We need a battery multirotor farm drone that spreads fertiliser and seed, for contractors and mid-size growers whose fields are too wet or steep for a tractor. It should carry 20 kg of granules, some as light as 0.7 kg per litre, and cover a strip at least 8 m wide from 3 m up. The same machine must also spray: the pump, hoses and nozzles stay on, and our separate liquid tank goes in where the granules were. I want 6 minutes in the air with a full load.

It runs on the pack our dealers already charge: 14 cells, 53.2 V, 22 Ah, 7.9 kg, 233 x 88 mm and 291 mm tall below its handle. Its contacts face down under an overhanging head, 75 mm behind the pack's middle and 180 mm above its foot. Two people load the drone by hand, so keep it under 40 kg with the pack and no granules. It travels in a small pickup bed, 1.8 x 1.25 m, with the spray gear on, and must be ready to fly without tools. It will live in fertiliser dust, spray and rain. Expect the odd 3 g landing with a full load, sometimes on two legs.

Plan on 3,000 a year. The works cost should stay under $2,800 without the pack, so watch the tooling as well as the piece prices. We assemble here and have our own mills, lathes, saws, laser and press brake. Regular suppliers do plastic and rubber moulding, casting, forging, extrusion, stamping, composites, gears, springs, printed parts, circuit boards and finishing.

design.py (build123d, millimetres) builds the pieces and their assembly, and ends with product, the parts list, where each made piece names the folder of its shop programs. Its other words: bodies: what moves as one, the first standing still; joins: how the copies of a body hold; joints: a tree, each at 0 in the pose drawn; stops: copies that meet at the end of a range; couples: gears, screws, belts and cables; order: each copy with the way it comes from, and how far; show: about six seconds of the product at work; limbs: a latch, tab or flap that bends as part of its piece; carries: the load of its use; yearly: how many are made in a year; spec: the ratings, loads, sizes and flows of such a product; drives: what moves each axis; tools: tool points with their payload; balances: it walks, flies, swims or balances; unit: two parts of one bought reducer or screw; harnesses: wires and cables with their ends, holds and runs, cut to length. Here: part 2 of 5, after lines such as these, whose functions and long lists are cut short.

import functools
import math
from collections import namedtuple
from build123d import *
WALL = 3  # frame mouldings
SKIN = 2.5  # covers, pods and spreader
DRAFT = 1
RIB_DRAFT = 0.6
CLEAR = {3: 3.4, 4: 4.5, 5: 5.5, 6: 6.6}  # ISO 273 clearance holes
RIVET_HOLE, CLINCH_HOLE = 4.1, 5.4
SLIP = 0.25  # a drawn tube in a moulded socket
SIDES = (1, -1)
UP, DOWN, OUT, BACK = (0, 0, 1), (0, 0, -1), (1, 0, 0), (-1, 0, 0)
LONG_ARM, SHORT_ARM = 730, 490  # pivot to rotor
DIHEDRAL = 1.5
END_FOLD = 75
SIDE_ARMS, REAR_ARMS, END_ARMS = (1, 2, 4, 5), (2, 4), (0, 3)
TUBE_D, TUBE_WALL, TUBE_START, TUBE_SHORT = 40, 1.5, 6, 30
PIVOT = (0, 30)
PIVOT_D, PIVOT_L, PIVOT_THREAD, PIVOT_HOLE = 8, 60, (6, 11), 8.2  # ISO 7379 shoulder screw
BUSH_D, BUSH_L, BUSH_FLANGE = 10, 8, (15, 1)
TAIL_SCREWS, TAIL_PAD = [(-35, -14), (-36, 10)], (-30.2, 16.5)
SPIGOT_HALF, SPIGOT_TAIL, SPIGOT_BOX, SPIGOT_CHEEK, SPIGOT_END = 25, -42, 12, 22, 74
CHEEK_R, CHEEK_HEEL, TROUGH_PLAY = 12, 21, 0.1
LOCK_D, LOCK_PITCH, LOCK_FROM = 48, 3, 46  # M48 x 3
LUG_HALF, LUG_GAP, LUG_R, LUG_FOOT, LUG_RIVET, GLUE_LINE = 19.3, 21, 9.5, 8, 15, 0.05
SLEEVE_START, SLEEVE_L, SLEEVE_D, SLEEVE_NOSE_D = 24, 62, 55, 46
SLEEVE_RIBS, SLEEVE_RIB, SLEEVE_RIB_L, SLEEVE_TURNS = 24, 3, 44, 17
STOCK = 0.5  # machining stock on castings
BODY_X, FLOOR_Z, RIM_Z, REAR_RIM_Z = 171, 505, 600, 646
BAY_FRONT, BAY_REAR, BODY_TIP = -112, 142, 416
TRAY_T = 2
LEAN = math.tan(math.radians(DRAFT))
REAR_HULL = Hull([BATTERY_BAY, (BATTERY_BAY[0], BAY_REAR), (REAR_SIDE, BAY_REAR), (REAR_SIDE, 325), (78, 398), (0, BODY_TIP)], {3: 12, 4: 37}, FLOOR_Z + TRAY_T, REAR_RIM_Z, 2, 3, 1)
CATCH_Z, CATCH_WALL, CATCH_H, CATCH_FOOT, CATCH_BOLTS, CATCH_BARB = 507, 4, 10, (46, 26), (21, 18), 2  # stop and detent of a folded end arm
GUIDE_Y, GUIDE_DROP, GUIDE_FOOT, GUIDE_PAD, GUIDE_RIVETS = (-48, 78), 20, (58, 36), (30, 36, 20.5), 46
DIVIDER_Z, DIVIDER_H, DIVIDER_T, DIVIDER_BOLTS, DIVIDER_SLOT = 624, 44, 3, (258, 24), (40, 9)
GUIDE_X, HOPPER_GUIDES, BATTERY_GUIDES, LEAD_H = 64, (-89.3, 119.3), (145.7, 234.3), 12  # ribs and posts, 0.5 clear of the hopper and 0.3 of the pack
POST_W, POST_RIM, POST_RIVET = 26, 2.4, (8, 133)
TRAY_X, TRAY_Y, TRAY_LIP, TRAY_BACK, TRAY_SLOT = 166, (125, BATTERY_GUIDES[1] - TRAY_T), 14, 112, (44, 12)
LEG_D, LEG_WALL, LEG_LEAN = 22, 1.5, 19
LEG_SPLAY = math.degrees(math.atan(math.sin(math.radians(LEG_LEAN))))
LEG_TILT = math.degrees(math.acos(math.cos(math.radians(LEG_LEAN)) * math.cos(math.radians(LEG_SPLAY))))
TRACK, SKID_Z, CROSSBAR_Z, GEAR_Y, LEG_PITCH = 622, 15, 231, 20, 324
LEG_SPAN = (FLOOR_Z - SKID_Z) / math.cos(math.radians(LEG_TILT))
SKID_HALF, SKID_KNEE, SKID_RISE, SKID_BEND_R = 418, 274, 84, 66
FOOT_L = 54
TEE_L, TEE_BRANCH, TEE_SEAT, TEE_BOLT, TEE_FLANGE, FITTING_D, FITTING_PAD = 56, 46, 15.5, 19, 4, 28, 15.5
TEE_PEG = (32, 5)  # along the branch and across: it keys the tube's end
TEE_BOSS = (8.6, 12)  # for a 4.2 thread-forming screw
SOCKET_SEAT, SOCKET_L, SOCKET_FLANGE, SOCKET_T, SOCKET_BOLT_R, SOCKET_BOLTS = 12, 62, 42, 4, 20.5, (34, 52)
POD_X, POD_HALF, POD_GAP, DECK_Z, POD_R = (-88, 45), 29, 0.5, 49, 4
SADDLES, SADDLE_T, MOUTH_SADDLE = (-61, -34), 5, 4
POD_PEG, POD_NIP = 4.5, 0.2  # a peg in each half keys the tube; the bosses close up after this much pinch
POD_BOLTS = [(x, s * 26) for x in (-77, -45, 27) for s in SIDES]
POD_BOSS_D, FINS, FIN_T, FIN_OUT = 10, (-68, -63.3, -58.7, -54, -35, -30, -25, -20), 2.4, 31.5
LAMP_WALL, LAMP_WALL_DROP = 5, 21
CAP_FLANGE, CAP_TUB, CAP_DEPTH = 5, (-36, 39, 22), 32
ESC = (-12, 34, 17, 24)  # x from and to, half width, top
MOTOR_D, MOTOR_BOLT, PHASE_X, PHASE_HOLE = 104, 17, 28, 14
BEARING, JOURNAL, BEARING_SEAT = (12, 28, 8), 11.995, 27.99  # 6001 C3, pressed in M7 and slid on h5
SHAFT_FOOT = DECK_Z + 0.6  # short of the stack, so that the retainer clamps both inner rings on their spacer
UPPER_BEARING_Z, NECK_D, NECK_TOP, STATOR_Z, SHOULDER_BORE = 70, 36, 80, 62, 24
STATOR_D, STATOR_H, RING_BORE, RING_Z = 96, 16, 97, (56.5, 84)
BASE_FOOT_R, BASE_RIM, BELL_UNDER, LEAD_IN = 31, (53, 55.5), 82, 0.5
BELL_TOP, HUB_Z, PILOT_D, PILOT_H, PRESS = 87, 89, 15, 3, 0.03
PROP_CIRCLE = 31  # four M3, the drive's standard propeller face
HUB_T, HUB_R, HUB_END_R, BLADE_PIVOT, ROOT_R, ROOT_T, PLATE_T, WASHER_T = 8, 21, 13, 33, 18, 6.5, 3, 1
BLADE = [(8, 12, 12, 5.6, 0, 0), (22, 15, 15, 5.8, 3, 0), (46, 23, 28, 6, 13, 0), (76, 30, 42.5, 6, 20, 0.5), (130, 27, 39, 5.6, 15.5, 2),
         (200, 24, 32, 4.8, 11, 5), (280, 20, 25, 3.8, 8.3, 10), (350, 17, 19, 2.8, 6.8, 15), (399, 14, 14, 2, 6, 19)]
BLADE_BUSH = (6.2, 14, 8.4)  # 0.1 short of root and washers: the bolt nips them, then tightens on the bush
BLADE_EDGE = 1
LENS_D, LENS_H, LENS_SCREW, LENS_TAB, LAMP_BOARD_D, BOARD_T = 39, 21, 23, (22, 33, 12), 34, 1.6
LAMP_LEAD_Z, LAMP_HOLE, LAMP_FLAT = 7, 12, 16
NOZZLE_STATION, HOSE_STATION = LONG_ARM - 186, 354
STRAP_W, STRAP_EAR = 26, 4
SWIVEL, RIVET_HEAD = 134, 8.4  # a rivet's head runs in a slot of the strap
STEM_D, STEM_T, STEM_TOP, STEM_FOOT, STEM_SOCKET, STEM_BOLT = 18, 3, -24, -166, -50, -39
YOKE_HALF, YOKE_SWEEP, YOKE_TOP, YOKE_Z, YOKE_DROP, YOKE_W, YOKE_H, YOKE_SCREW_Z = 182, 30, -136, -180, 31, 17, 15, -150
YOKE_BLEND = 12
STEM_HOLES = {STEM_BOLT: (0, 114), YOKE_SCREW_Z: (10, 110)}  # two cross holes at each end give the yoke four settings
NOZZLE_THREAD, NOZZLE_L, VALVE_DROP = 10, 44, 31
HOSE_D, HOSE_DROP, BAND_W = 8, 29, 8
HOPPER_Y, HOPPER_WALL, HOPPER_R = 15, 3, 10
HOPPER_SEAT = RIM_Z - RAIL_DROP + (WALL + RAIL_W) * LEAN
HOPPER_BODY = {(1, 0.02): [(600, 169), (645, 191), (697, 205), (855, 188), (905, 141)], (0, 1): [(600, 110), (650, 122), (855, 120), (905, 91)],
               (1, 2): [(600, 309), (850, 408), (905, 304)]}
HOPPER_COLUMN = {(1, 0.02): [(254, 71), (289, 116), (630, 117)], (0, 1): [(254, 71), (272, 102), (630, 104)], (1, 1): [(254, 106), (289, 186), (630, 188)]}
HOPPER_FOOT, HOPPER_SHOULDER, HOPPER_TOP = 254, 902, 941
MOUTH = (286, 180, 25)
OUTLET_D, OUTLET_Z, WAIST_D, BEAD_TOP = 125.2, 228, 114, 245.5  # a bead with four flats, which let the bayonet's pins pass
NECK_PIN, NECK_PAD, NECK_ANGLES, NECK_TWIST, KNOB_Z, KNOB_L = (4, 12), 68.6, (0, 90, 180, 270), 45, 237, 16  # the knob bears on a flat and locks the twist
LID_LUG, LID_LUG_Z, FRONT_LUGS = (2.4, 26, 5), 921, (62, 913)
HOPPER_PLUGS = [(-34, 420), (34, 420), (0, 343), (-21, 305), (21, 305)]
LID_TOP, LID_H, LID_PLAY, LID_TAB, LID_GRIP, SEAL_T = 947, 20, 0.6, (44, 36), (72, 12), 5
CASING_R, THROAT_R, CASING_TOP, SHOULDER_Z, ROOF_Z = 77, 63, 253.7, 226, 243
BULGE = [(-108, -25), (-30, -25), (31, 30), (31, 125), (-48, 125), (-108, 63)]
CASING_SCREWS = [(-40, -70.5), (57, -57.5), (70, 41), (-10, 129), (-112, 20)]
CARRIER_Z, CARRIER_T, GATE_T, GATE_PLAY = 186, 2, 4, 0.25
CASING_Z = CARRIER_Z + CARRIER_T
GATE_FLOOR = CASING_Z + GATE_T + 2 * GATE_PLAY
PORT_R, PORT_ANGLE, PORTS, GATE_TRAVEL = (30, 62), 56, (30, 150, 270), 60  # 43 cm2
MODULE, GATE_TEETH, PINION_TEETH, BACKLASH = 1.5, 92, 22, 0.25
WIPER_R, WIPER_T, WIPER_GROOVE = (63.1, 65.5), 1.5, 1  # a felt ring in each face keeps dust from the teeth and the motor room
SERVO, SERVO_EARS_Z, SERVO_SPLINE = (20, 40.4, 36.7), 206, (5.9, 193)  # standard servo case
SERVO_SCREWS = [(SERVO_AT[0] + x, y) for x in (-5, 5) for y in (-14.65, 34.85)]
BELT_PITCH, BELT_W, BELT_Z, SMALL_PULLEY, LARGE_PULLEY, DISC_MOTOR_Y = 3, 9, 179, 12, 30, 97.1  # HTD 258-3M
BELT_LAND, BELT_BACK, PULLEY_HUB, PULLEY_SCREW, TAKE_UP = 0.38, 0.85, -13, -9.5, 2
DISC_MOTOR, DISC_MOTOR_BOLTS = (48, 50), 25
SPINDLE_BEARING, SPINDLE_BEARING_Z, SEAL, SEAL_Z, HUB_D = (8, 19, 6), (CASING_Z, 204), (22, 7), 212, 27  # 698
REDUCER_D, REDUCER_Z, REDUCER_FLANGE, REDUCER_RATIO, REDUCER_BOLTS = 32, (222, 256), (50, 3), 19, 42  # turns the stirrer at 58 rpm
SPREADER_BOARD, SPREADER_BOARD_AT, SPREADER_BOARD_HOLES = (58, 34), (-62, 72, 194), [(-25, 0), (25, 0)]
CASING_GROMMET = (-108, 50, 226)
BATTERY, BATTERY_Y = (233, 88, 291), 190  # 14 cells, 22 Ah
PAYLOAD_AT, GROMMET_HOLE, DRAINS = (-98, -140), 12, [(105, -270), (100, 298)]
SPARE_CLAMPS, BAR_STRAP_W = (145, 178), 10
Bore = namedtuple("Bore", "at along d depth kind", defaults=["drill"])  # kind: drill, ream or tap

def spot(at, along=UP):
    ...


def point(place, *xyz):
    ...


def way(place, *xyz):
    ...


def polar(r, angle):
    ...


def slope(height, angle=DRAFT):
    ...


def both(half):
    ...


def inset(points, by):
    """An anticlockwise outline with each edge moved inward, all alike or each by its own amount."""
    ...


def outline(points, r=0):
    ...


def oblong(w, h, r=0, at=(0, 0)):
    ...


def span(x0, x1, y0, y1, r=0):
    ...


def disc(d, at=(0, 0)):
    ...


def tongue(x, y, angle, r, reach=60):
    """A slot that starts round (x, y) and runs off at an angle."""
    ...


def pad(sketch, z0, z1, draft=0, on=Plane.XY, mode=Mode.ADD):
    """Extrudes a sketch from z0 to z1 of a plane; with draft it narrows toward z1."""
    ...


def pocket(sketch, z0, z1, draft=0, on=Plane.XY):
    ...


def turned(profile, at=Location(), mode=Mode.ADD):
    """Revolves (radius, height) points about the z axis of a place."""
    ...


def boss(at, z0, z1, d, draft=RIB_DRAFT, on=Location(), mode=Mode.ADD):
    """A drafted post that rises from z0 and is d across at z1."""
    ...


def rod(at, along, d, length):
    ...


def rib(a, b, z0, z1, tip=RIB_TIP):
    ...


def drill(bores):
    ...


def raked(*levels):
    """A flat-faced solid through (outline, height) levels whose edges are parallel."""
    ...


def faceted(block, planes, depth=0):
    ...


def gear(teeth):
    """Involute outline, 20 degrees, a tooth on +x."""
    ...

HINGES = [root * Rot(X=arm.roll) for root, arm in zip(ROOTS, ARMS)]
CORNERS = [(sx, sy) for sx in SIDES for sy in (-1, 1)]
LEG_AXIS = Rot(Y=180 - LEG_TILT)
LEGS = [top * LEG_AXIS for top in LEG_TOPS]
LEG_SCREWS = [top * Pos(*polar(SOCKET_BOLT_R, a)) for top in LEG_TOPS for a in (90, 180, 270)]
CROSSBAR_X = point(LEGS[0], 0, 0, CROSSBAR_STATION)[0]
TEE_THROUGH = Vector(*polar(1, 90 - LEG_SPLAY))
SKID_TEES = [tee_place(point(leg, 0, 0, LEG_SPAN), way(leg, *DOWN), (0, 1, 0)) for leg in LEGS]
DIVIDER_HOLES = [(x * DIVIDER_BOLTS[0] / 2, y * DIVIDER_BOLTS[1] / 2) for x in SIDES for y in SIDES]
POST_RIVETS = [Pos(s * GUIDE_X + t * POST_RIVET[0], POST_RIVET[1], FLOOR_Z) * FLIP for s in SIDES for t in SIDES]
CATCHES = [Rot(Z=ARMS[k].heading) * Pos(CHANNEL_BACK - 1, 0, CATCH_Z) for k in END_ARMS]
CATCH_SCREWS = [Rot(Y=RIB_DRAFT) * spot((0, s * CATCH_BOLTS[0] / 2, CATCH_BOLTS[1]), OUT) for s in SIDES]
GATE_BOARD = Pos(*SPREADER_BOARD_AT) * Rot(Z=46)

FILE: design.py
def make_hopper_guide():
    width, height, reach = GUIDE_PAD
    base = [(-width / 2, -height / 2 + 1), (width / 2, -height / 2 + 1), (width / 2, height / 2 - 1), (-width / 2, height / 2 - 1)]
    with BuildPart() as guide:
        pad(oblong(*GUIDE_FOOT, 5), 0, WALL, DRAFT)
        add(raked((base, WALL), (inset(base, [1, 1, 13, 1]), reach)))
        add(raked((inset(base, [SKIN, SKIN, 1, SKIN]), 0), (inset(base, [SKIN + 1, SKIN + 1, 14.3, SKIN + 1]), reach - SKIN)), mode=Mode.SUBTRACT)
        with GridLocations(GUIDE_RIVETS, 0, 2, 1):
            Hole(RIVET_HOLE / 2)
    return guide.part


def make_divider():
    with BuildPart() as divider:
        with BuildSketch():
            RectangleRounded(2 * BODY_X, DIVIDER_H, 3)
            with GridLocations(56, 18, 4, 2):
                SlotOverall(*DIVIDER_SLOT, mode=Mode.SUBTRACT)
            with Locations(*DIVIDER_HOLES):
                Circle(CLEAR[4] / 2, mode=Mode.SUBTRACT)
        extrude(amount=DIVIDER_T)
    return divider.part


def tray_cutouts():
    with BuildSketch() as sketch:
        with Locations(*[point(p, 0, 0, 0)[:2] for p in POST_RIVETS]):
            Circle(RIVET_HOLE / 2)
        with Locations((0, BATTERY_Y)), GridLocations(36, 0, 6, 1):
            SlotOverall(*TRAY_SLOT, rotation=90)
        with Locations(*[point(s, 0, 0, 0)[:2] for s in LEG_SCREWS if s.position.Y > 0]):
            Circle(CLEAR[4] / 2)
    return sketch.sketch


def make_battery_tray():
    """The front lip is folded down, the rear one up behind the pack's foot."""
    (y0, y1), t = TRAY_Y, TRAY_T
    with BuildPart() as tray:
        with BuildSketch(Plane.YZ) as section:
            Polygon((y0 - 2 * t, t - TRAY_LIP), (y0 - t, t - TRAY_LIP), (y0 - t, 0), (y1 + 2 * t, 0), (y1 + 2 * t, TRAY_LIP), (y1 + t, TRAY_LIP), (y1 + t, t), (y0 - 2 * t, t), align=None)
            for y, z, r in ((y0 - t, 0, t), (y1 + t, t, t), (y0 - 2 * t, t, 2 * t), (y1 + 2 * t, 0, 2 * t)):
                fillet(section.vertices().sort_by_distance((y, z))[0], r)
        extrude(amount=TRAY_X, both=True)
        for s in SIDES:
            pocket(span(s * TRAY_BACK, s * TRAY_X, y1 - 2 * t, y1 + 2 * t), 0, TRAY_LIP)
        extrude(tray_cutouts(), amount=TRAY_T, mode=Mode.SUBTRACT)
    return tray.part


POST_BORES = [Bore((POST_RIVET[1], REAR_HULL.floor, s * POST_RIVET[0]), (0, 1, 0), RIVET_HOLE, POST_RIM + 1) for s in SIDES]


def make_bay_post():
    """Stands on the tray between hopper and pack, and forks over the divider."""
    front, rear, foot, top, fork = HOPPER_GUIDES[1], BATTERY_GUIDES[0], REAR_HULL.floor, REAR_RIM_Z, DIVIDER_Z - DIVIDER_H / 2 - 0.3
    slot = BAY_REAR + slope(DIVIDER_H) + 0.1
    cheek = slot - DIVIDER_T - 0.3
    trunk = [(front, foot), (rear, foot), (rear, fork), (front + 9, fork), (front, fork - LEAD_H)]
    side = [(front, foot - 1), (rear, foot - 1), (rear, top - LEAD_H), (slot + 1.2, top), (slot - 0.7, top), (slot, fork), (cheek, fork), (cheek, fork + 8), (cheek - WALL, fork + 8), (cheek - WALL - 1, fork), *trunk[3:]]
    with BuildPart() as post:
        add(raked(*[(inset(side, slope(z, RIB_DRAFT)), z) for z in (-POST_W / 2, 0, POST_W / 2)]))
        for s in SIDES:
            pocket(outline(inset(trunk, POST_RIM), 1.5), s * POST_W / 2, s * WALL / 2, RIB_DRAFT)
        split(bisect_by=Plane.ZX.offset(foot))
        drill(POST_BORES)
    return post.part


# ---- Landing gear
SOCKET_FLOOR = Plane(LEG_AXIS.inverse())
SOCKET_BORES = [Bore((FITTING_PAD + 2, 0, z), (-1, 0, 0), CLEAR[4], 2 * FITTING_PAD + 4) for z in SOCKET_BOLTS]
SOCKET_BORES += [Bore(point(SOCKET_FLOOR.location, *polar(SOCKET_BOLT_R, a), 0), way(SOCKET_FLOOR.location, *DOWN), CLEAR[4], SOCKET_T + 1) for a in (90, 180, 270)]


def leg_socket_moulding():
    """z runs down the leg."""
    plate = SOCKET_FLOOR * (Rot(Z=45) * oblong(SOCKET_FLANGE, SOCKET_FLANGE, 6))
    with BuildPart() as socket:
        boss((0, 0), -12, SOCKET_L, FITTING_D - 1)
        pad(oblong(2 * (FITTING_PAD + slope(SOCKET_BOLTS[0] + 12 - 4, RIB_DRAFT)), 10), -12, SOCKET_L, RIB_DRAFT)
        split(bisect_by=SOCKET_FLOOR, keep=Keep.BOTTOM)
        extrude(plate, amount=SOCKET_T / math.cos(math.radians(LEG_TILT)), dir=UP)
        boss((0, 0), SOCKET_L, SOCKET_SEAT, LEG_D + SLIP, 0.55, mode=Mode.SUBTRACT)
        boss((0, 0), -12, SOCKET_SEAT - WALL, LEG_D, mode=Mode.SUBTRACT)
    return socket.part


def make_leg_socket():
    with BuildPart() as socket:
        add(leg_socket_moulding())
        drill(SOCKET_BORES)
    return socket.part


TEE_BOLTS = [polar(TEE_BOLT / math.sin(math.radians(abs(a))), a) for a in (45 - LEG_SPLAY / 2, -45 - LEG_SPLAY / 2)]


def tee_channels():
    return [rod(TEE_THROUGH * -TEE_L, TEE_THROUGH, LEG_D, 2 * TEE_L), rod((6, 0, 0), OUT, LEG_D, 2 * TEE_BRANCH)]


def tee_shell():
    """x runs along the branch; two halves pinch both tubes."""
    start, ends = TEE_THROUGH * (-TEE_L / 2), [tuple(TEE_THROUGH * (s * (TEE_L / 2 - 2)))[:2] for s in SIDES]
    with BuildPart() as half:
        add([rod(start, TEE_THROUGH, FITTING_D, TEE_L), rod((0, 0, 0), (1, 0, 0), FITTING_D - 0.4, TEE_BRANCH)])
        for normal, reach in ((TEE_THROUGH, TEE_L / 2), (-TEE_THROUGH, TEE_L / 2), (Vector(1, 0), TEE_BRANCH)):
            pocket(oblong(30, 34), 0, 3, on=Plane(normal * reach, x_dir=normal.cross(Vector(UP)), z_dir=normal + Vector(0, 0, LEAN)))
        pad(outline([ends[1], (TEE_BOLTS[1][0] + 4, -26), (TEE_BRANCH - 8, -12), (TEE_BRANCH - 4, 12), (TEE_BOLTS[0][0] + 3, 26), ends[0]], 3), POD_GAP, POD_GAP + TEE_FLANGE, DRAFT)
        split(bisect_by=Plane.XY.offset(POD_GAP))
        add(tee_channels(), mode=Mode.SUBTRACT)
        boss((TEE_PEG[0], 0), LEG_D / 2 + 0.5, LEG_D / 2 - 2.4, TEE_PEG[1] - 0.3, DRAFT)
    return half.part


def make_tee_half():
    with BuildPart() as half:
        add(tee_shell())
        drill([Bore((*at, 0), UP, CLEAR[4], 2 * TEE_FLANGE) for at in TEE_BOLTS])
    return half.part


def make_tee_half_mirrored():
    with BuildPart() as half:
        add(tee_shell().mirror(Plane.XY))
        for at in TEE_BOLTS:
            boss(at, -TEE_FLANGE, -TEE_BOSS[1], TEE_BOSS[0])
            boss(at, -POD_GAP, -TEE_BOSS[1], 3.3, 0.55, mode=Mode.SUBTRACT)
    return half.part


def tube(d, wall, z0, z1):
    with BuildSketch() as ring:
        Circle(d / 2)
        Circle(d / 2 - wall, mode=Mode.SUBTRACT)
    return pad(ring.face(), z0, z1)


LEG_ENDS = (SOCKET_SEAT, LEG_SPAN - TEE_SEAT)
LEG_BORES = [Bore((LEG_D / 2, 0, z), (-1, 0, 0), CLEAR[4], LEG_D + 2) for z in SOCKET_BOLTS]
PEG_WAYS = [Vector(way(leg.inverse() * tee, *UP)) for leg, tee in zip(LEGS[:2], SKID_TEES)]  # one leg serves all four corners
LEG_BORES += [Bore((v.X * LEG_D / 2, v.Y * LEG_D / 2, LEG_SPAN - TEE_PEG[0]), (-v.X, -v.Y, 0), TEE_PEG[1], LEG_D + 2) for v in PEG_WAYS]
CROSSBAR_ENDS = (TEE_SEAT - CROSSBAR_X, CROSSBAR_X - TEE_SEAT)
CROSSBAR_BORES = [Bore((LEG_D / 2, 0, s * (CROSSBAR_X - TEE_PEG[0])), BACK, TEE_PEG[1], LEG_D + 2) for s in SIDES]


def make_leg():
    with BuildPart() as leg:
        tube(LEG_D, LEG_WALL, *LEG_ENDS)
        drill(LEG_BORES)
    return leg.part


def make_crossbar():
    with BuildPart() as bar:
        tube(LEG_D, LEG_WALL, *CROSSBAR_ENDS)
        drill(CROSSBAR_BORES)
    return bar.part


def make_skid():
    half = [(SKID_HALF, 0), (SKID_KNEE, 0), (SKID_KNEE - SKID_RISE, SKID_RISE)]
    with BuildPart() as skid:
        with BuildLine(Plane.YZ) as path:
            FilletPolyline(*both(half), radius=SKID_BEND_R)
        with BuildSketch(Plane.XZ.offset(-SKID_HALF)):
            Circle(LEG_D / 2)
            Circle(LEG_D / 2 - LEG_WALL, mode=Mode.SUBTRACT)
        sweep(path=path.line)
    return skid.part


def make_foot():
    with BuildPart() as foot:
        turned([(0, 0), (LEG_D / 2 - 0.4, 0), (LEG_D / 2 - 0.4, -FOOT_L), (SKID_Z, -FOOT_L), (SKID_Z, 4), (0, 4)])
        fillet(foot.edges().sort_by(Axis.Z)[-1], 5)
    return foot.part


# ---- Folding joint
SPIGOT_BORES = [Bore((*at, s * SPIGOT_HALF), (0, 0, -s), 5, 11, "tap") for at in TAIL_SCREWS for s in SIDES] + [Bore((*PIVOT, SPIGOT_HALF), DOWN, PIVOT_D, 2 * SPIGOT_HALF + 3, "ream")]
LUG_BORES = [Bore((*PIVOT, LUG_HALF), DOWN, BUSH_D, 2 * LUG_HALF + 3, "ream")]


def with_eye(points, r):
    with BuildSketch() as sketch:
        add([outline(points), disc(2 * r, PIVOT)])
    return sketch.face()


def waist(half, low, high):
    """A section across the arm that is widest at the parting."""
    return outline([(y, s * (half - slope(y))) for s in SIDES for y in (low, 0, high)[::s]])


def trough():
    r = TUBE_D / 2 + TROUGH_PLAY
    with BuildPart() as room:
        add(rod((TUBE_START - 2, 0, 0), (1, 0, 0), 2 * r, SPIGOT_END))
        split(bisect_by=Plane.XZ)
        pad(outline([(0, -r), (50, -r - slope(50)), (50, r + slope(50)), (0, r)]), SPIGOT_TAIL - 1, SPIGOT_END + TUBE_START - 2, on=Plane.YZ)
        pad(span(SPIGOT_TAIL - 1, TUBE_START - 1, -r, r), 0, r + 0.4, DRAFT, Plane.XZ)
        for s in SIDES:  # pads for the tail screws' threads
            pocket(span(SPIGOT_TAIL - 5, TAIL_PAD[0], s * TAIL_PAD[1], s * 30), r + 1, -51, DRAFT, Plane.XZ)
    return room.part


def spigot_casting():
    back, cheek = -SPIGOT_HALF, SPIGOT_HALF + STOCK + slope(PIVOT[1] + CHEEK_R)
    side = with_eye([(SPIGOT_TAIL, 0), (SPIGOT_TAIL + slope(back), back), (SPIGOT_BOX - 3, back), (SPIGOT_BOX, -12), (SPIGOT_CHEEK, 0), (CHEEK_R - 1, PIVOT[1] + 4), (-5, PIVOT[1] + 10.5), (SPIGOT_TAIL + 1, CHEEK_HEEL)], CHEEK_R)
    with BuildPart() as spigot:
        pad(side, -cheek - 1, cheek + 1)
        pad(waist(cheek, -30, 50), SPIGOT_TAIL - 1, SPIGOT_END, on=Plane.YZ, mode=Mode.INTERSECT)
        add(rod((0, 0, 0), (1, 0, 0), LOCK_D, SPIGOT_END + 1).split(Plane.XZ))
        split(bisect_by=Plane((SPIGOT_END, 0, 0), z_dir=(-1, LEAN, 0)))
        add(trough(), mode=Mode.SUBTRACT)
    return spigot.part


def make_spigot():
    with BuildPart() as spigot:
        add(spigot_casting())
        Box(200, 200, 2 * SPIGOT_HALF, mode=Mode.INTERSECT)
        drill(SPIGOT_BORES)
    return spigot.part


def lug_casting():
    side = with_eye([(-LUG_R - 1, 0), (SPIGOT_CHEEK + 2, 0), (SPIGOT_CHEEK + 1, 14), (SPIGOT_CHEEK - 1, 24), (6, PIVOT[1] + 7), (-LUG_R, PIVOT[1] + 0.3)], LUG_R)
    cheek = LUG_HALF + STOCK + slope(PIVOT[1] + LUG_R)
    with BuildPart() as lug:
        pad(side, -cheek - 1, cheek + 1)
        pocket(outline([(0, -LUG_GAP / 2), (50, -LUG_GAP / 2 - slope(50, 2)), (50, LUG_GAP / 2 + slope(50, 2)), (0, LUG_GAP / 2)]), -20, 30, on=Plane.YZ)
        pad(waist(cheek, -30, 50), -20, 30, on=Plane.YZ, mode=Mode.INTERSECT)
        split(bisect_by=Plane.ZX.offset(LUG_FOOT))
        shell = rod((TUBE_START, 0, 0), (1, 0, 0), LOCK_D, SPIGOT_END)
        add(shell & pad(outline([(TUBE_START + 1, LUG_FOOT), (SPIGOT_CHEEK + 0.5, LUG_FOOT), (SPIGOT_CHEEK + 1, 0), (SPIGOT_END, 0), (SPIGOT_END - slope(30), 30), (TUBE_START + 2, 30)]), -30, 30, mode=Mode.PRIVATE))
        drill([Bore((-20, 0, 0), (1, 0, 0), TUBE_D + 2 * GLUE_LINE, 120), Bore((LUG_RIVET, 0, 0), (0, 1, 0), RIVET_HOLE, 30)])
    return lug.part


def make_root_lug():
    with BuildPart() as lug:
        add(lug_casting())
        for s in SIDES:
            pocket(span(-20, SPIGOT_CHEEK + 1.5, -5, 50), s * LUG_HALF, s * 30)
        drill(LUG_BORES)
    return lug.part


def folded_lug(y, z):
    """How far from the catch's foot, at height z, lies the line y of the folded lug."""
    x0, _, z0 = point(CATCHES[0].inverse() * HINGES[END_ARMS[0]], *PIVOT, 0)
    out, down = polar(1, END_FOLD - DIHEDRAL)
    return x0 + (PIVOT[1] - y + (z0 - z) * out) / down


CATCH_BORES = [Bore(point(p, 0, 0, -1), OUT, CLEAR[4], CATCH_WALL + 2) for p in CATCH_SCREWS]

def make_fold_catch():
    """The lug's shell lands on the pad, and the two barbs snap over its edges."""
    (width, height), t, gap = CATCH_FOOT, CATCH_WALL, LOCK_D / 2 + 0.3
    stop, edge, lean = folded_lug(LOCK_D / 2, CATCH_H), folded_lug(0, 0) + 0.3, slope(height, RIB_DRAFT)
    finger = [(stop - t, gap), (edge, gap), (edge + 1.5, gap - CATCH_BARB), (edge + 3, gap - CATCH_BARB), (edge + 10, gap + 2), (edge + 10, gap + t), (stop + 1, gap + t + 1.5), (stop - t, gap + t + 1.5)]
    block = lambda x0, x1, y0, y1, z: ([(x0, y0 + slope(z)), (x1, y0 + slope(z)), (x1, y1 - slope(z)), (x0, y1 - slope(z))], z)
    with BuildPart() as catch:
        add(raked((finger, 0), (inset(finger, slope(CATCH_H)), CATCH_H)))
        for y in (0, width / 2 - t / 2 - 0.5):
            add(raked(*[block(1, x, y - t / 2, y + t / 2, z) for x, z in ((stop - 1, 0), (stop - 2, CATCH_H), (t - 0.5, height - 1))]))
        mirror(about=Plane.XZ)
        add(raked(block(0, t + 2 * slope(CATCH_BOLTS[1], RIB_DRAFT), -width / 2, width / 2, 0), block(lean, t + 2 * slope(CATCH_BOLTS[1], RIB_DRAFT) - lean, -width / 2, width / 2, height)))
        add(raked(*[block(stop - t + 0.5 + slope(z), folded_lug(LOCK_D / 2, z), -gap - 2, gap + 2, z) for z in (0, CATCH_H)]))
        drill(CATCH_BORES)
    return catch.part


SLEEVE_SHOULDER = SPIGOT_END - SLEEVE_START
SLEEVE_THREAD = (LOCK_FROM - SLEEVE_START + 2, SLEEVE_SHOULDER - 2 * LOCK_PITCH)


def sleeve_moulding(bore=LOCK_D / 2 - 2):
    r, mouth, start = SLEEVE_D / 2, LOCK_D / 2 + 0.15, SLEEVE_THREAD[0]
    taper = slope(SLEEVE_SHOULDER - start, RIB_DRAFT) * (bore < LOCK_D / 2)
    with BuildPart() as sleeve:
        turned([(mouth + 1, 0), (r, 0), (r - 0.8, SLEEVE_SHOULDER + 1), (SLEEVE_NOSE_D / 2, SLEEVE_L), (TUBE_D / 2 + 0.5, SLEEVE_L), (TUBE_D / 2 + 0.2, SLEEVE_SHOULDER),
                (bore - taper, SLEEVE_SHOULDER), (bore, start), (mouth, start), (mouth + 0.3, 1)])
        add([boss(polar(r - 0.6, 360 * k / SLEEVE_RIBS), 0, SLEEVE_RIB_L, SLEEVE_RIB, mode=Mode.PRIVATE) for k in range(SLEEVE_RIBS)])
    return sleeve.part


def make_lock_sleeve():
    return sleeve_moulding(LOCK_D / 2)


def arm_tube(length, upright, *bores):
    pegs = [Bore((0, 0, length + SADDLES[0]), (*polar(1, upright + turn), 0), POD_PEG, TUBE_D) for turn in (0, 180)]
    with BuildPart() as arm:
        tube(TUBE_D, TUBE_WALL, TUBE_START, length - TUBE_SHORT)
        drill([Bore((0, 0, LUG_RIVET), (0, 1, 0), RIVET_HOLE, TUBE_D), *pegs, *bores])
    return arm.part


def make_long_arm():
    return arm_tube(LONG_ARM, 0, *[Bore((0, 0, NOZZLE_STATION), (*polar(1, 90 + s * (90 - SWIVEL / 2)), 0), RIVET_HOLE, TUBE_D) for s in SIDES])


def make_short_arm():
    return arm_tube(SHORT_ARM, 90)


# ---- Motor pod
MOTOR_BOLTS = [(x * MOTOR_BOLT, y * MOTOR_BOLT) for x, y in CORNERS]
PROP_BOLTS = [polar(PROP_CIRCLE / 2, 45 + 90 * k) for k in range(4)]
ESC_SCREWS = [(ESC[0] + 6, 0), (ESC[1] - 6, 0)]
POD_FOOT = POD_NIP - POD_GAP
MOUNT_BORES = [Bore((*at, POD_FOOT), UP, 4, 10.5 - POD_FOOT, "tap") for at in POD_BOLTS]
MOUNT_BORES += [Bore((POD_X[1], s * LENS_SCREW, 0), (-1, 0, 0), 3, LAMP_WALL + 2, "tap") for s in SIDES] + [Bore((POD_X[1], 0, LAMP_LEAD_Z), (-1, 0, 0), LAMP_HOLE, LAMP_WALL + 2)]


def pod_skin():
    return pad(span(POD_X[0], POD_X[1] + STOCK + slope(DECK_Z), -POD_HALF, POD_HALF, POD_R), POD_GAP, DECK_Z + STOCK, DRAFT, mode=Mode.PRIVATE)


def pod_peg(side):
    boss((SADDLES[0], 0), side * (TUBE_D / 2 + 0.3), side * (TUBE_D / 2 - TUBE_WALL - 0.1), POD_PEG - 0.3, 3)


def motor_mount_casting():
    x0, x1 = POD_X
    with BuildPart() as mount:
        add([pod_skin(), *[boss(at, POD_GAP, DECK_Z - 2, POD_BOSS_D - 2 * slope(DECK_Z), DRAFT, mode=Mode.PRIVATE) for at in POD_BOLTS]])
        for a, b in ((x0 + MOUTH_SADDLE, SADDLES[0] - SADDLE_T / 2), (SADDLES[0] + SADDLE_T / 2, SADDLES[1] - SADDLE_T / 2), (SADDLES[1] + SADDLE_T / 2, x1 - LAMP_WALL)):
            pocket(span(a, b, 2 - POD_HALF, POD_HALF - 2, 2.5), POD_GAP, DECK_Z - WALL, DRAFT)
        add([boss(at, DECK_Z - 2, POD_GAP, POD_BOSS_D - 1.6, DRAFT, mode=Mode.PRIVATE) & pod_skin() for at in POD_BOLTS])
        add([boss(at, POD_GAP, POD_FOOT, POD_BOSS_D - 2, 5, mode=Mode.PRIVATE) for at in POD_BOLTS])
        add([pad(span(x - FIN_T / 2, x + FIN_T / 2, s * (POD_HALF - 1.9), s * FIN_OUT), POD_GAP, DECK_Z - 8, 0.7, mode=Mode.PRIVATE) for x in FINS for s in SIDES])
        pad(span(x1 - LAMP_WALL, x1 + STOCK + 0.4, 2 - POD_HALF, POD_HALF - 2, 1), POD_GAP, -LAMP_WALL_DROP, DRAFT)
        drill([Bore((x0 - 1, 0, 0), (1, 0, 0), TUBE_D, 1 - x0 - TUBE_SHORT)])
        pod_peg(1)
        drill([Bore((*at, DECK_Z - WALL), UP, d, WALL + 1) for at, d in [((0, 0), SHOULDER_BORE), ((PHASE_X, 0), PHASE_HOLE), *[(at, CLEAR[4]) for at in MOTOR_BOLTS]]])
    return mount.part


def make_motor_mount():
    with BuildPart() as mount:
        add(motor_mount_casting())
        split(bisect_by=Plane.XY.offset(DECK_Z), keep=Keep.BOTTOM)
        split(bisect_by=Plane.YZ.offset(POD_X[1]), keep=Keep.BOTTOM)
        drill(MOUNT_BORES)
    return mount.part


def make_pod_cap():
    x0, x1, half = CAP_TUB
    with BuildPart() as cap:
        add(rod((POD_X[0] - 1, 0, 0), (1, 0, 0), TUBE_D + 2 * WALL, x0 - POD_X[0] + 7))
        split(bisect_by=Plane((POD_X[0], 0, 0), z_dir=(1, 0, -LEAN)))
        split(bisect_by=Plane((x0 + 5, 0, 0), z_dir=(-1, 0, LEAN)))
        split(bisect_by=Plane.XY.offset(-POD_GAP), keep=Keep.BOTTOM)
        pad(span(POD_X[0] + 1, x1 + 0.5, -POD_HALF, POD_HALF, 2), -POD_GAP, -POD_GAP - SKIN, DRAFT)
        add([boss(at, -POD_GAP, -POD_GAP - CAP_FLANGE, POD_BOSS_D - 0.2, DRAFT, mode=Mode.PRIVATE) for at in POD_BOLTS])
        tub = pad(span(x0, x1, -half, half, 6), -POD_GAP, -CAP_DEPTH, 2, mode=Mode.PRIVATE)
        add(tub.fillet(3, tub.edges().group_by(Axis.Z)[0]))
        pocket(span(x0 + 2, x1 - 2, 2 - half, half - 2, 4), -POD_GAP, SKIN - CAP_DEPTH, 2)
        drill([Bore((POD_X[0] - 1, 0, 0), (1, 0, 0), TUBE_D, 3 - POD_X[0] - TUBE_SHORT)])
        pod_peg(-1)
        add([boss(at, -POD_GAP - CAP_FLANGE, -POD_GAP, CLEAR[4] - 0.1, 3, mode=Mode.PRIVATE) for at in POD_BOLTS], mode=Mode.SUBTRACT)
        drill([Bore((*at, -CAP_DEPTH), UP, CLEAR[3], SKIN) for at in ESC_SCREWS])
    return cap.part


BASE_BORES = [Bore((*at, DECK_Z), UP, 4, 9, "tap") for at in MOTOR_BOLTS]
BELL_BORES = [Bore((*at, HUB_Z), DOWN, 3, 9, "tap") for at in PROP_BOLTS]
BEARING_TOP = UPPER_BEARING_Z + BEARING[2]


def motor_base_casting(stock=STOCK):
    r, seat, neck, foot = MOTOR_D / 2, BEARING_SEAT / 2, NECK_D / 2, DECK_Z - stock
    with BuildPart() as base:
        turned([(seat - stock, foot), (BASE_FOOT_R - 5 * stock, foot), (r - 0.3, BASE_RIM[0]), (r, BASE_RIM[1]), (r - 3, BASE_RIM[1]), (BASE_FOOT_R + 6, DECK_Z + 4), (BASE_FOOT_R - 1, DECK_Z + 4), (BASE_FOOT_R - 2, DECK_Z + 7),
                (neck + 2.5, DECK_Z + 7), (neck + 2, STATOR_Z + stock), (neck + 1.7 * stock, STATOR_Z + stock), (neck + stock, NECK_TOP), (SHOULDER_BORE / 2, NECK_TOP), (SHOULDER_BORE / 2, BEARING_TOP - stock), (seat - 2 * stock, BEARING_TOP - stock)])
        drill([Bore((PHASE_X, 0, foot), UP, PHASE_HOLE, 8 + stock)])
    return base.part


def make_motor_base():
    with BuildPart() as base:
        add(motor_base_casting(0))
        for r, z in ((BEARING_SEAT / 2, DECK_Z), (NECK_D / 2, NECK_TOP)):
            chamfer([e for e in base.edges().filter_by(GeomType.CIRCLE) if abs(e.radius - r) + abs(e.arc_center.Z - z) < 0.01], LEAD_IN)
        drill(BASE_BORES)
    return base.part


def bell_casting(stock=STOCK):
    r, bore, spigot, rim = MOTOR_D / 2, BEARING[0] / 2, RING_BORE / 2 - GLUE_LINE, RING_Z[1]
    with BuildPart() as bell:
        turned([(bore - stock, BEARING_TOP - stock), (8, BEARING_TOP - stock), (9, BELL_UNDER), (19.5, BELL_UNDER), (21, rim + 0.5), (spigot - 3, rim + 0.5), (spigot - 2.5, BELL_UNDER - 0.5), (spigot + stock, BELL_UNDER - 0.5),
                (spigot + stock, rim - stock), (r, rim - stock), (r - 0.1, rim + 1.5), (r - 1.5, BELL_TOP), (HUB_R + 1, BELL_TOP), (HUB_R - stock / 2, HUB_Z + stock), (bore - 1.6 * stock, HUB_Z + stock)])
        with BuildSketch(Plane.XY.offset(rim)):
            with PolarLocations(36, 12):
                SlotOverall(14, 6)
        extrude(amount=4, mode=Mode.SUBTRACT)  # cooling slots
    return bell.part


def make_bell():
    with BuildPart() as bell:
        add(bell_casting(0))
        drill(BELL_BORES)
    return bell.part


SHAFT_PROFILE = [(JOURNAL / 2 - LEAD_IN, SHAFT_FOOT), (JOURNAL / 2, SHAFT_FOOT + LEAD_IN), (JOURNAL / 2, BEARING_TOP), ((BEARING[0] + PRESS) / 2, BEARING_TOP + 0.5), ((BEARING[0] + PRESS) / 2, HUB_Z), (PILOT_D / 2, HUB_Z), (PILOT_D / 2, HUB_Z + PILOT_H)]
SHAFT_TAP = Bore((0, 0, SHAFT_FOOT), UP, 5, 12, "tap")


def make_motor_shaft():
    with BuildPart() as shaft:
        turned([(0, SHAFT_FOOT), *SHAFT_PROFILE, (0, HUB_Z + PILOT_H)])
        drill([SHAFT_TAP])
    return shaft.part


SPACER = (BEARING[1] - 0.2, 1.9, UPPER_BEARING_Z - DECK_Z - BEARING[2])
INNER_SPACER = (15.8, 1.8, SPACER[2])  # paired with the outer one for length


def make_bearing_spacer():
    with BuildPart() as spacer:
        tube(SPACER[0], SPACER[1], 0, SPACER[2])
    return spacer.part


def make_inner_spacer():
    with BuildPart() as spacer:
        tube(INNER_SPACER[0], INNER_SPACER[1], 0, INNER_SPACER[2])
    return spacer.part


HUB_BORES = [Bore((0, 0, HUB_T), DOWN, PILOT_D + 0.05, HUB_T + 5, "ream"), *[Bore((*at, HUB_T), DOWN, CLEAR[3], HUB_T + 2) for at in PROP_BOLTS], *[Bore((s * BLADE_PIVOT, 0, HUB_T), DOWN, 6, HUB_T + 2, "tap") for s in SIDES]]


def lozenge(middle, end):
    """A circle in the middle, one at each blade pivot, and their tangents."""
    lean = math.degrees(math.acos((middle - end) / BLADE_PIVOT))
    (x0, y0), (x1, y1) = polar(middle, lean), polar(end, lean)
    with BuildSketch() as sketch:
        with BuildLine():
            ThreePointArc((-x0, y0), (0, middle), (x0, y0))
            Line((x0, y0), (BLADE_PIVOT + x1, y1))
            Line((-x0, y0), (-BLADE_PIVOT - x1, y1))
            mirror(about=Plane.XZ)
            for s in SIDES:
                ThreePointArc((s * (BLADE_PIVOT + x1), y1), (s * (BLADE_PIVOT + end), 0), (s * (BLADE_PIVOT + x1), -y1))
        make_face()
    return sketch.face()


def make_prop_hub():
    with BuildPart() as hub:
        pad(lozenge(HUB_R, HUB_END_R), 0, HUB_T)
        drill(HUB_BORES)
    return hub.part


def make_hub_plate():
    with BuildPart() as plate:
        with BuildSketch():
            SlotCenterToCenter(2 * BLADE_PIVOT, 2 * HUB_END_R)
            with GridLocations(26, 0, 2, 1):
                Circle(5, mode=Mode.SUBTRACT)
            with GridLocations(2 * BLADE_PIVOT, 0, 2, 1):
                Circle(3.1, mode=Mode.SUBTRACT)
        extrude(amount=PLATE_T)
    return plate.part


def make_blade_bush():
    bore, d, length = BLADE_BUSH
    with BuildPart() as bush:
        tube(d, (d - bore) / 2, 0, length)
    return bush.part


def blade_rows(count=24):
    """Sections at even steps between the listed ones, faired."""
    rows = []
    for k in range(count):
        x = BLADE[0][0] + (BLADE[-1][0] - BLADE[0][0]) * k / (count - 1)
        a, b = next(pair for pair in zip(BLADE, BLADE[1:]) if x <= pair[1][0])
        rows.append([u + (v - u) * (x - a[0]) / (b[0] - a[0]) for u, v in zip(a, b)])
    for _ in range(2):
        rows[1:-1] = [[(u + 2 * v + w) / 4 for u, v, w in zip(*three)] for three in zip(rows, rows[1:], rows[2:])]
    return rows


def blade_line(row, side):
    """From the leading to the trailing edge of a section: its top (1), middle (0) or underside (-1)."""
    x, ahead, behind, thick, pitch, rise = row
    points = []
    for along, full in ((0, 0), (0.08, 0.62), (0.3, 1), (0.55, 0.86), (0.8, 0.46), (1, 0)):
        y = ahead - along * (ahead + behind)
        camber = 6 * math.tanh(pitch / 6) * (ahead + behind) * along * (1 - along) / 45
        points.append(Vector(x, y, rise + y * math.tan(math.radians(pitch)) + camber + side * (BLADE_EDGE + (thick - BLADE_EDGE) * full) / 2))
    return points


def blade_curve(points):
    return Edge.make_spline(points, parameters=[0, 0.08, 0.3, 0.55, 0.8, 1])


def make_ccw_blade():
    sections = []
    for row in blade_rows():
        top, under = blade_line(row, 1), blade_line(row, -1)
        sections.append(Face(Wire([blade_curve(top), Edge.make_line(top[-1], under[-1]), blade_curve(under), Edge.make_line(under[0], top[0])])))
    with BuildPart() as blade:
        loft(sections)
        Cylinder(ROOT_R, ROOT_T)
        Hole(BLADE_BUSH[1] / 2 + 0.1)
    return blade.part


def make_cw_blade():
    with BuildPart() as blade:
        add(make_ccw_blade().mirror(Plane.XZ))
    return blade.part


def make_lamp_lens():
    r, (tab_w, tab_drop, tab_h) = LENS_D / 2, LENS_TAB
    with BuildPart() as lens:
        boss((0, 0), 0, LENS_H, LENS_D - 1, 2)
        fillet(lens.edges().sort_by(Axis.Z)[-1], 5)
        with BuildSketch():
            SlotCenterToCenter(2 * LENS_SCREW, 8)
        extrude(amount=WALL)
        pad(span(-tab_w / 2, tab_w / 2, -tab_drop, 0, 2), 0, tab_h, 2)
        for x in (-tab_w / 3.3, 0, tab_w / 3.3):
            pocket(span(x - 2.2, x + 2.2, 2 - tab_drop, -r - 1), 0, tab_h - 2, 2)
        turned([(0, 0), (LAMP_BOARD_D / 2 + 0.1, 0), (LAMP_BOARD_D / 2 + 0.1, BOARD_T), (r - 3.3, BOARD_T), (r - 3.6, LENS_H - 5), (r - 6, LENS_H - SKIN), (0, LENS_H - SKIN)], mode=Mode.SUBTRACT)
        pad(span(-5, 5, LAMP_FLAT + 0.1, r - 2.3), 0, LENS_H - 3, -DRAFT)  # key for the board
        with GridLocations(2 * LENS_SCREW, 0, 2, 1):
            Hole(CLEAR[3] / 2)
    return lens.part


def make_lamp_board():
    with BuildPart() as board:
        pad(disc(LAMP_BOARD_D), 0, BOARD_T)
        pocket(span(-10, 10, LAMP_FLAT, LAMP_BOARD_D), 0, BOARD_T)
    return board.part


# ---- Nozzle carriers
STRAP_BOLT = TUBE_D / 2 + 7.5
STEM_BORES = [Bore((STEM_D / 2 + WALL + 1, 0, STEM_BOLT), (-1, 0, 0), CLEAR[3], STEM_D + 2 * WALL + 4)]


def strap(d, width, hole):
    """Half a pipe clamp, round a tube that lies along x."""
    with BuildPart() as half:
        add(rod((-width / 2, 0, 0), (1, 0, 0), d + 2 * WALL, width))
        pad(oblong(width, d + 26), 0, POD_GAP + STRAP_EAR)
        pad(oblong(width - 0.1, d + 25, 4), POD_GAP, d, DRAFT, mode=Mode.INTERSECT)
        drill([Bore((-width, 0, 0), (1, 0, 0), d, 2 * width), *[Bore((0, s * (d / 2 + 7.5), 0), UP, hole, 2 * STRAP_EAR) for s in SIDES]])
    return half.part


def make_stem_strap():
    along, up = polar(1, 90 - SWIVEL / 2)
    ledge = up * TUBE_D / 2 - along * RIVET_HEAD / 2
    with BuildPart() as half:
        add(strap(TUBE_D, STRAP_W, CLEAR[4]))
        pocket(oblong(RIVET_HEAD + 0.5, TUBE_D + 2 * WALL + 0.2), TUBE_D / 2 + WALL, ledge, 0.55)
    return half.part


def make_bar_strap():
    return strap(LEG_D, BAR_STRAP_W, CLEAR[4])


def stem_saddle_moulding():
    with BuildPart() as saddle:
        add(strap(TUBE_D, STRAP_W, CLEAR[4]).mirror(Plane.XY))
        boss((0, 0), -15, STEM_SOCKET, STEM_D + 2 * WALL)
        boss((0, 0), STEM_SOCKET, STEM_TOP, STEM_D + SLIP, 0.55, mode=Mode.SUBTRACT)
        drill([Bore((-STRAP_W, 0, 0), (1, 0, 0), TUBE_D, 2 * STRAP_W)])
    return saddle.part


def make_stem_saddle():
    with BuildPart() as saddle:
        add(stem_saddle_moulding())
        drill(STEM_BORES)
    return saddle.part


CROSS_BORES = [Bore((*polar(STEM_D / 2, a), z), (*polar(-1, a), 0), 3.1, STEM_D + 2) for z, angles in STEM_HOLES.items() for a in angles]


def make_nozzle_stem():
    with BuildPart() as stem:
        tube(STEM_D, STEM_T, STEM_FOOT, STEM_TOP)
        drill(CROSS_BORES)
    return stem.part


YOKE_BOSS = STEM_D / 2 + 6.5
YOKE_BORES = [Bore((0, YOKE_BOSS + 1, YOKE_SCREW_Z), (0, -1, 0), 3.1, 2 * YOKE_BOSS + 3)]
YOKE_BORES += [Bore((s * YOKE_HALF, YOKE_SWEEP, YOKE_Z - YOKE_DROP), UP, NOZZLE_THREAD, YOKE_H + 4, "tap") for s in SIDES]


def yoke_line(reach):
    """The underside of the two arms."""
    return both([(reach, YOKE_Z - YOKE_DROP), (YOKE_HALF - 10, YOKE_Z - YOKE_DROP), (STEM_D, YOKE_Z)])


def yoke_arm(wall=0):
    """The two arms, of channel section, sloping down and swept to one side."""
    half, low, high = YOKE_W / 2 - wall, 0, YOKE_H - wall
    line = [(x, YOKE_SWEEP * (abs(x) > STEM_D), z) for x, z in yoke_line(YOKE_HALF - 2.8 * wall)]
    rings = [Wire.make_polygon([(x - math.copysign(slope(h, 2), x) * (abs(x) > YOKE_HALF - 9), y + s * (half - slope(h, 2)), z + h) for s, h in ((-1, low), (1, low), (1, high), (-1, high))]) for x, y, z in line]
    return Solid.make_loft(rings, ruled=True)


def yoke_blend():
    """A web that rounds the stem's socket into both arms."""
    reach, top = STEM_D / 2 + WALL + YOKE_BLEND - 0.5, YOKE_Z + YOKE_H + YOKE_BLEND - 1.5
    with BuildPart() as web:
        rib((-reach, 0), (reach, 0), YOKE_Z + YOKE_H - SKIN, top, SKIN)
        drill([Bore((s * reach, -YOKE_W, top), (0, 1, 0), 2 * YOKE_BLEND, 2 * YOKE_W) for s in SIDES])
    return web.part


def yoke_moulding():
    low = YOKE_Z - YOKE_DROP
    with BuildPart() as yoke:
        add([yoke_arm(), yoke_blend()])
        boss((0, 0), YOKE_Z, YOKE_TOP, STEM_D + 2 * WALL)
        pad(oblong(6.6, 2 * (YOKE_BOSS + slope(YOKE_SCREW_Z - YOKE_Z - 5, RIB_DRAFT))), YOKE_Z, YOKE_SCREW_Z + 5, RIB_DRAFT)
        add(yoke_arm(SKIN), mode=Mode.SUBTRACT)
        for s in SIDES:
            boss((s * YOKE_HALF, YOKE_SWEEP), low, low + YOKE_H + 1, YOKE_W + 1, DRAFT)
            boss((s * YOKE_HALF, YOKE_SWEEP), low, low + YOKE_H + 1, 8, mode=Mode.SUBTRACT)
        boss((0, 0), YOKE_Z, STEM_FOOT - SKIN, STEM_D, DRAFT, mode=Mode.SUBTRACT)
        pad(disc(STEM_D + 2), STEM_FOOT - SKIN, STEM_FOOT + 1)
        boss((0, 0), YOKE_TOP, STEM_FOOT, STEM_D + SLIP, 0.55, mode=Mode.SUBTRACT)
        for s in SIDES:
            boss((0, s * (YOKE_BOSS - 3)), YOKE_Z, YOKE_SCREW_Z - 5, 3, mode=Mode.SUBTRACT)
    return yoke.part


def make_yoke():
    with BuildPart() as yoke:
        add(yoke_moulding())
        drill(YOKE_BORES)
    return yoke.part


def make_hose_band():
    with BuildPart() as band:
        with BuildSketch():
            add([disc(TUBE_D + 3), disc(HOSE_D + 5, (HOSE_DROP, 0)), span(0, HOSE_DROP, -3, 3)])
            add([disc(TUBE_D - 1), disc(HOSE_D, (HOSE_DROP, 0))], mode=Mode.SUBTRACT)
        extrude(amount=BAND_W / 2, both=True)
    return band.part


# ---- Hopper
def hopper_shape(faces, low, high, wall):
    planes = [Plane((sx * x * d0 / (x * x + y * y), sy * y * d0 / (x * x + y * y), z0), z_dir=(sx * x, sy * y, (d0 - d1) / (z1 - z0)))
              for (x, y), steps in faces.items() for (z0, d0), (z1, d1) in zip(steps, steps[1:]) for sx in SIDES[:1 + bool(x)] for sy in SIDES]
    core = faceted(Solid.make_box(600, 600, high - low - 2 * HOPPER_R, Plane((-300, -300, low + HOPPER_R))), planes, HOPPER_R)
    return core.offset_3d([], HOPPER_R - wall, kind=Kind.ARC)


def mouth(grow=0):
    return oblong(MOUTH[0] + 2 * grow, MOUTH[1] + 2 * grow, MOUTH[2] + grow)


def outlet_bead(wall):
    crest, waist, ledge = OUTLET_D / 2 - wall, WAIST_D / 2 - wall - 0.2, BEAD_TOP - wall
    with BuildPart() as bead:
        with BuildSketch() as plan:
            Rectangle(WAIST_D + 0.4 - 2 * wall, WAIST_D + 0.4 - 2 * wall, rotation=NECK_TWIST)
        pad(plan.face(), OUTLET_Z - 40, BEAD_TOP)
        with BuildSketch(Plane.XZ) as section:
            Polygon((0, OUTLET_Z - 40), (crest, OUTLET_Z - 40), (crest, ledge - wall / 6), (waist, ledge), (waist, BEAD_TOP + 5), (0, BEAD_TOP + 5), align=None)
            for x, r in ((crest, 2), (waist, wall + 0.5)):
                fillet(section.vertices().sort_by_distance((x, ledge))[0], r)
        revolve(axis=Axis.Z, mode=Mode.INTERSECT)
    return bead.part


def hopper_skin(wall=0, past=0):
    out, length, r = LID_LUG
    with BuildPart() as bead:
        with BuildSketch(Plane.XZ):
            with Locations((0, out - r)):
                SlotCenterToCenter(length - 2 * r, 2 * (r - wall))
            split(bisect_by=Plane.XZ.offset(r - out))
        revolve(axis=Axis((0, 0, out - r), OUT))
    seats = [*[Plane((s * MOUTH[0] / 2, 0, LID_LUG_Z), (0, 1, 0), (s, 0, 0)) for s in SIDES], *[Plane((s * FRONT_LUGS[0], -MOUTH[1] / 2, FRONT_LUGS[1]), OUT, (0, -1, 0)) for s in SIDES]]
    column = hopper_shape(HOPPER_COLUMN, HOPPER_FOOT, HOPPER_SEAT + 30, wall)
    with BuildPart() as filler:
        collar = pad(mouth(-wall), HOPPER_SHOULDER - 30, HOPPER_TOP + past)
        beads = add([seat * bead.part for seat in seats])
        fillet(new_edges(collar, beads, combined=filler.part), 1 + wall)
    outlet = pad(disc(WAIST_D - 2 * wall), OUTLET_Z - past, HOPPER_FOOT + 20, mode=Mode.PRIVATE)
    with BuildPart() as skin:
        add(hopper_shape(HOPPER_BODY, HOPPER_SEAT, HOPPER_SHOULDER, wall))
        for limb, blend in ((column, 3), (filler.part, 2), (outlet, 2)):
            body = skin.part
            add(limb)
            fillet(new_edges(body, limb, combined=skin.part), blend + wall)
        add(outlet_bead(wall).split(Plane.XY.offset(OUTLET_Z - past)))
    return skin.part


NECK_PINS = [spot((*polar(NECK_PAD, a), BEAD_TOP + NECK_PIN[0] / 2), (*polar(1, a), 0)) for a in NECK_ANGLES]
NECK_KNOB = spot((*polar(NECK_PAD, -NECK_TWIST), KNOB_Z), (*polar(1, -NECK_TWIST), 0))
COLUMN_FRONT = Plane((0, -HOPPER_COLUMN[0, 1][1][1], HOPPER_COLUMN[0, 1][1][0]), x_dir=(1, 0, 0), z_dir=(0, -358, -2))
PLUG_SPOTS = [COLUMN_FRONT.location * Pos(x, z - COLUMN_FRONT.origin.Z) for x, z in HOPPER_PLUGS]
HOPPER_BORES = [Bore(point(s, 0, 0, 0), way(s, *DOWN), RIVET_HOLE, 6) for s in PLUG_SPOTS]


def make_hopper():
    with BuildPart() as hopper:
        add(hopper_skin())
        add(hopper_skin(HOPPER_WALL, 1), mode=Mode.SUBTRACT)
        drill(HOPPER_BORES)
    return hopper.part


def lid_window(side):
    return pad(oblong(LID_LUG[1] + 2, LID_LUG[2] + 3, 1, (0, LID_LUG_Z + 0.3)), side * (MOUTH[0] / 2), side * (MOUTH[0] / 2 + 80), on=Plane.YZ, mode=Mode.PRIVATE)


def lid_room():
    return pad(mouth(LID_PLAY + 0.4), LID_TOP - LID_TAB[1], LID_TOP - SKIN, DRAFT, mode=Mode.PRIVATE)


def make_lid():
    low, hem = LID_TOP - LID_TAB[1], LID_TOP - LID_H
    with BuildPart() as lid:
        pad(mouth(LID_PLAY + SKIN + 0.4), low, LID_TOP, DRAFT)
        fillet(lid.edges().group_by(Axis.Z)[-1], 4)
        for s in SIDES:
            pocket(span(-200, 200, s * LID_TAB[0] / 2, s * 200), low, hem, 15)
        pad(span(-LID_GRIP[0] / 2, LID_GRIP[0] / 2, -MOUTH[1] / 2 - LID_GRIP[1] - 4, 0, 6), hem, hem + WALL, DRAFT)
        for x in (-LID_GRIP[0] / 2 + 6, -LID_GRIP[0] / 6, LID_GRIP[0] / 6, LID_GRIP[0] / 2 - 6):
            add(raked(*[([(x - t, -MOUTH[1] / 2 - out), (x + t, -MOUTH[1] / 2 - out), (x + t, -MOUTH[1] / 2), (x - t, -MOUTH[1] / 2)], z) for t, out, z in ((1.2, LID_GRIP[1] + 2, hem + WALL), (0.9, 4.5, LID_TOP - 4))]))
        add([lid_room(), *[lid_window(s) for s in SIDES]], mode=Mode.SUBTRACT)
    return lid.part


def make_lid_seal():
    with BuildPart() as seal:
        pad(mouth(1), 0, SEAL_T)  # oversize, to stay in the lid
        pocket(mouth(-9), 0, SEAL_T)
    return seal.part


# ---- Spreader
def port(angle, grow=0):
    with BuildSketch() as sketch:
        Circle(PORT_R[1])
        Circle(PORT_R[0], mode=Mode.SUBTRACT)
        Polygon((0, 0), polar(99, angle - PORT_ANGLE / 2), polar(99, angle + PORT_ANGLE / 2), align=None, mode=Mode.INTERSECT)
        fillet(sketch.vertices(), 2)
        if grow:
            offset(amount=grow)
    return sketch.face()


def casing_plan(wall=0):
    with BuildSketch() as sketch:
        add([disc(2 * (CASING_R - wall)), outline(inset(BULGE, wall), 8 - wall)])
        if not wall:
            add([disc(11, at) for at in CASING_SCREWS])
    return sketch.face()


def casing_skin(wall=0):
    r = CASING_R - wall
    with BuildPart() as skin:
        turned([(0, CASING_Z), (r, CASING_Z), (r - 2, SHOULDER_Z - 10 - wall / 2), (r - 7.5, SHOULDER_Z - wall), (0, SHOULDER_Z - wall)])
        bulge = pad(outline(inset(BULGE, wall), 8 - wall), CASING_Z, ROOF_Z - wall, DRAFT, mode=Mode.PRIVATE)
        add(bulge.fillet(4 - wall, bulge.edges().group_by(Axis.Z)[-1]))
    return skin.part


REDUCER_SCREWS = [polar(REDUCER_BOLTS / 2, angle + GATE_TRAVEL) for angle in PORTS]
GROMMET_SPOT = Pos(CASING_GROMMET[0] + slope(CASING_GROMMET[2] - CASING_Z), *CASING_GROMMET[1:]) * Rot(Y=DRAFT - 90)
CASING_BORES = [Bore(point(s, 0, 0, 1), way(s, *DOWN), d, 9) for s, d in (*[(pin, NECK_PIN[0]) for pin in NECK_PINS], (NECK_KNOB, 5))] + [Bore(point(GROMMET_SPOT, 0, 0, 0), way(GROMMET_SPOT, *DOWN), GROMMET_HOLE, 5)]


def spreader_casing_moulding():
    floor, hub, seat, seal = GATE_FLOOR + SKIN, HUB_D / 2, SPINDLE_BEARING[1] / 2 + 0.07, SEAL[0] / 2 - 0.15  # bearings bonded, seal pressed
    low, high, top = CASING_Z + SPINDLE_BEARING[2], SPINDLE_BEARING_Z[1], REDUCER_Z[0]
    with BuildPart() as casing:
        add(casing_skin())
        pad(casing_plan(), CASING_Z, CASING_Z + 4)
        add(casing_skin(SKIN), mode=Mode.SUBTRACT)
        turned([(0, GATE_FLOOR), (WIPER_R[1], GATE_FLOOR), (WIPER_R[1] + 0.4, SHOULDER_Z - 1), (WIPER_R[1] + 0.7, ROOF_Z - 1), (0, ROOF_Z - 1)])
        add(boss((0, 0), SHOULDER_Z - 1, CASING_TOP, 2 * (THROAT_R + 3.4), mode=Mode.PRIVATE) - casing_skin(SKIN))
        add([pad(Rot(Z=a) * span(THROAT_R, NECK_PAD + 0.1, -5, 5, 0.8), SHOULDER_Z - 1, CASING_TOP, RIB_DRAFT, mode=Mode.PRIVATE) - casing_skin(SKIN) for a in (*NECK_ANGLES, -NECK_TWIST)])
        turned([(0, floor), (THROAT_R - 0.2, floor), (THROAT_R + 0.4, CASING_TOP), (0, CASING_TOP)], mode=Mode.SUBTRACT)
        turned([(0, CASING_Z), (hub, CASING_Z), (hub, floor), (hub + 0.7, floor), (hub + 0.3, top), (0, top)])  # bearing hub
        turned([(0, CASING_Z), (seat, CASING_Z), (seat, low), (seat - 1.2, low), (seat - 1.4, high), (seat, high), (seat, SEAL_Z - 1.5), (seal - 1, SEAL_Z), (seal, SEAL_Z), (seal, top - 0.5), (seal + 0.3, top), (0, top)], mode=Mode.SUBTRACT)
        for angle in PORTS:
            pocket(port(angle), GATE_FLOOR, floor)
        add([boss(at, floor - 1, top, 5.8, mode=Mode.PRIVATE) for at in REDUCER_SCREWS])
        for x, y in REDUCER_SCREWS:
            rib((x, y), (x * HUB_D / REDUCER_BOLTS, y * HUB_D / REDUCER_BOLTS), floor - 1, top - 1)
        drill([Bore((*at, top), DOWN, 2.4, 8) for at in REDUCER_SCREWS])
        add([boss(at, ROOF_Z - 1, SERVO_EARS_Z + SKIN, 5.8, mode=Mode.PRIVATE) for at in SERVO_SCREWS])
        drill([Bore((*at, SERVO_EARS_Z + SKIN), UP, 2.4, 8) for at in SERVO_SCREWS] + [Bore((*at, CASING_Z), UP, 3.8, 4) for at in CASING_SCREWS])
    return casing.part


def make_spreader_casing():
    with BuildPart() as casing:
        add(spreader_casing_moulding())
        drill(CASING_BORES)
    return casing.part


DISC_MOTOR_SCREWS = [(x, DISC_MOTOR_Y + y) for x, y in [polar(DISC_MOTOR_BOLTS / 2, a) for a in (0, 180)]]
STANDOFFS = [point(GATE_BOARD, *at, 0)[:2] for at in SPREADER_BOARD_HOLES]

def make_carrier_plate():
    with BuildPart() as plate:
        with BuildSketch():
            add(casing_plan())
            add([port(angle) for angle in PORTS], mode=Mode.SUBTRACT)
            for d, places in ((16.5, [(0, 0)]), (3.8, CASING_SCREWS), (4.2, STANDOFFS)):
                add([disc(d, at) for at in places], mode=Mode.SUBTRACT)
            for d, places in ((16.6, [(0, DISC_MOTOR_Y)]), (CLEAR[3], DISC_MOTOR_SCREWS)):  # the motor slides to tension the belt
                add([tongue(x, y - TAKE_UP / 2, 90, d / 2, TAKE_UP) for x, y in places], mode=Mode.SUBTRACT)
        extrude(amount=CARRIER_T)
    return plate.part


def wiper_sketch(grow=0):
    with BuildSketch() as sketch:
        Circle(WIPER_R[1] + grow)
        Circle(WIPER_R[0] - grow, mode=Mode.SUBTRACT)
    return sketch.face()


def make_gate():
    with BuildPart() as gate:
        with BuildSketch():
            add(gear(GATE_TEETH))
            Circle(HUB_D / 2 + 0.15, mode=Mode.SUBTRACT)
            add([port(angle - GATE_TRAVEL) for angle in PORTS], mode=Mode.SUBTRACT)
        extrude(amount=GATE_T)
        for z in (0, GATE_T - WIPER_GROOVE):
            pocket(wiper_sketch(), z, z + WIPER_GROOVE)
    return gate.part


def make_gate_wiper():
    with BuildPart() as wiper:
        pad(wiper_sketch(PRESS), 0, WIPER_T)
    return wiper.part


def spline_sketch():
    """25-tooth servo spline."""
    return outline([polar(SERVO_SPLINE[0] / 2 - 0.3 * (k % 2), 7.2 * k) for k in range(50)])
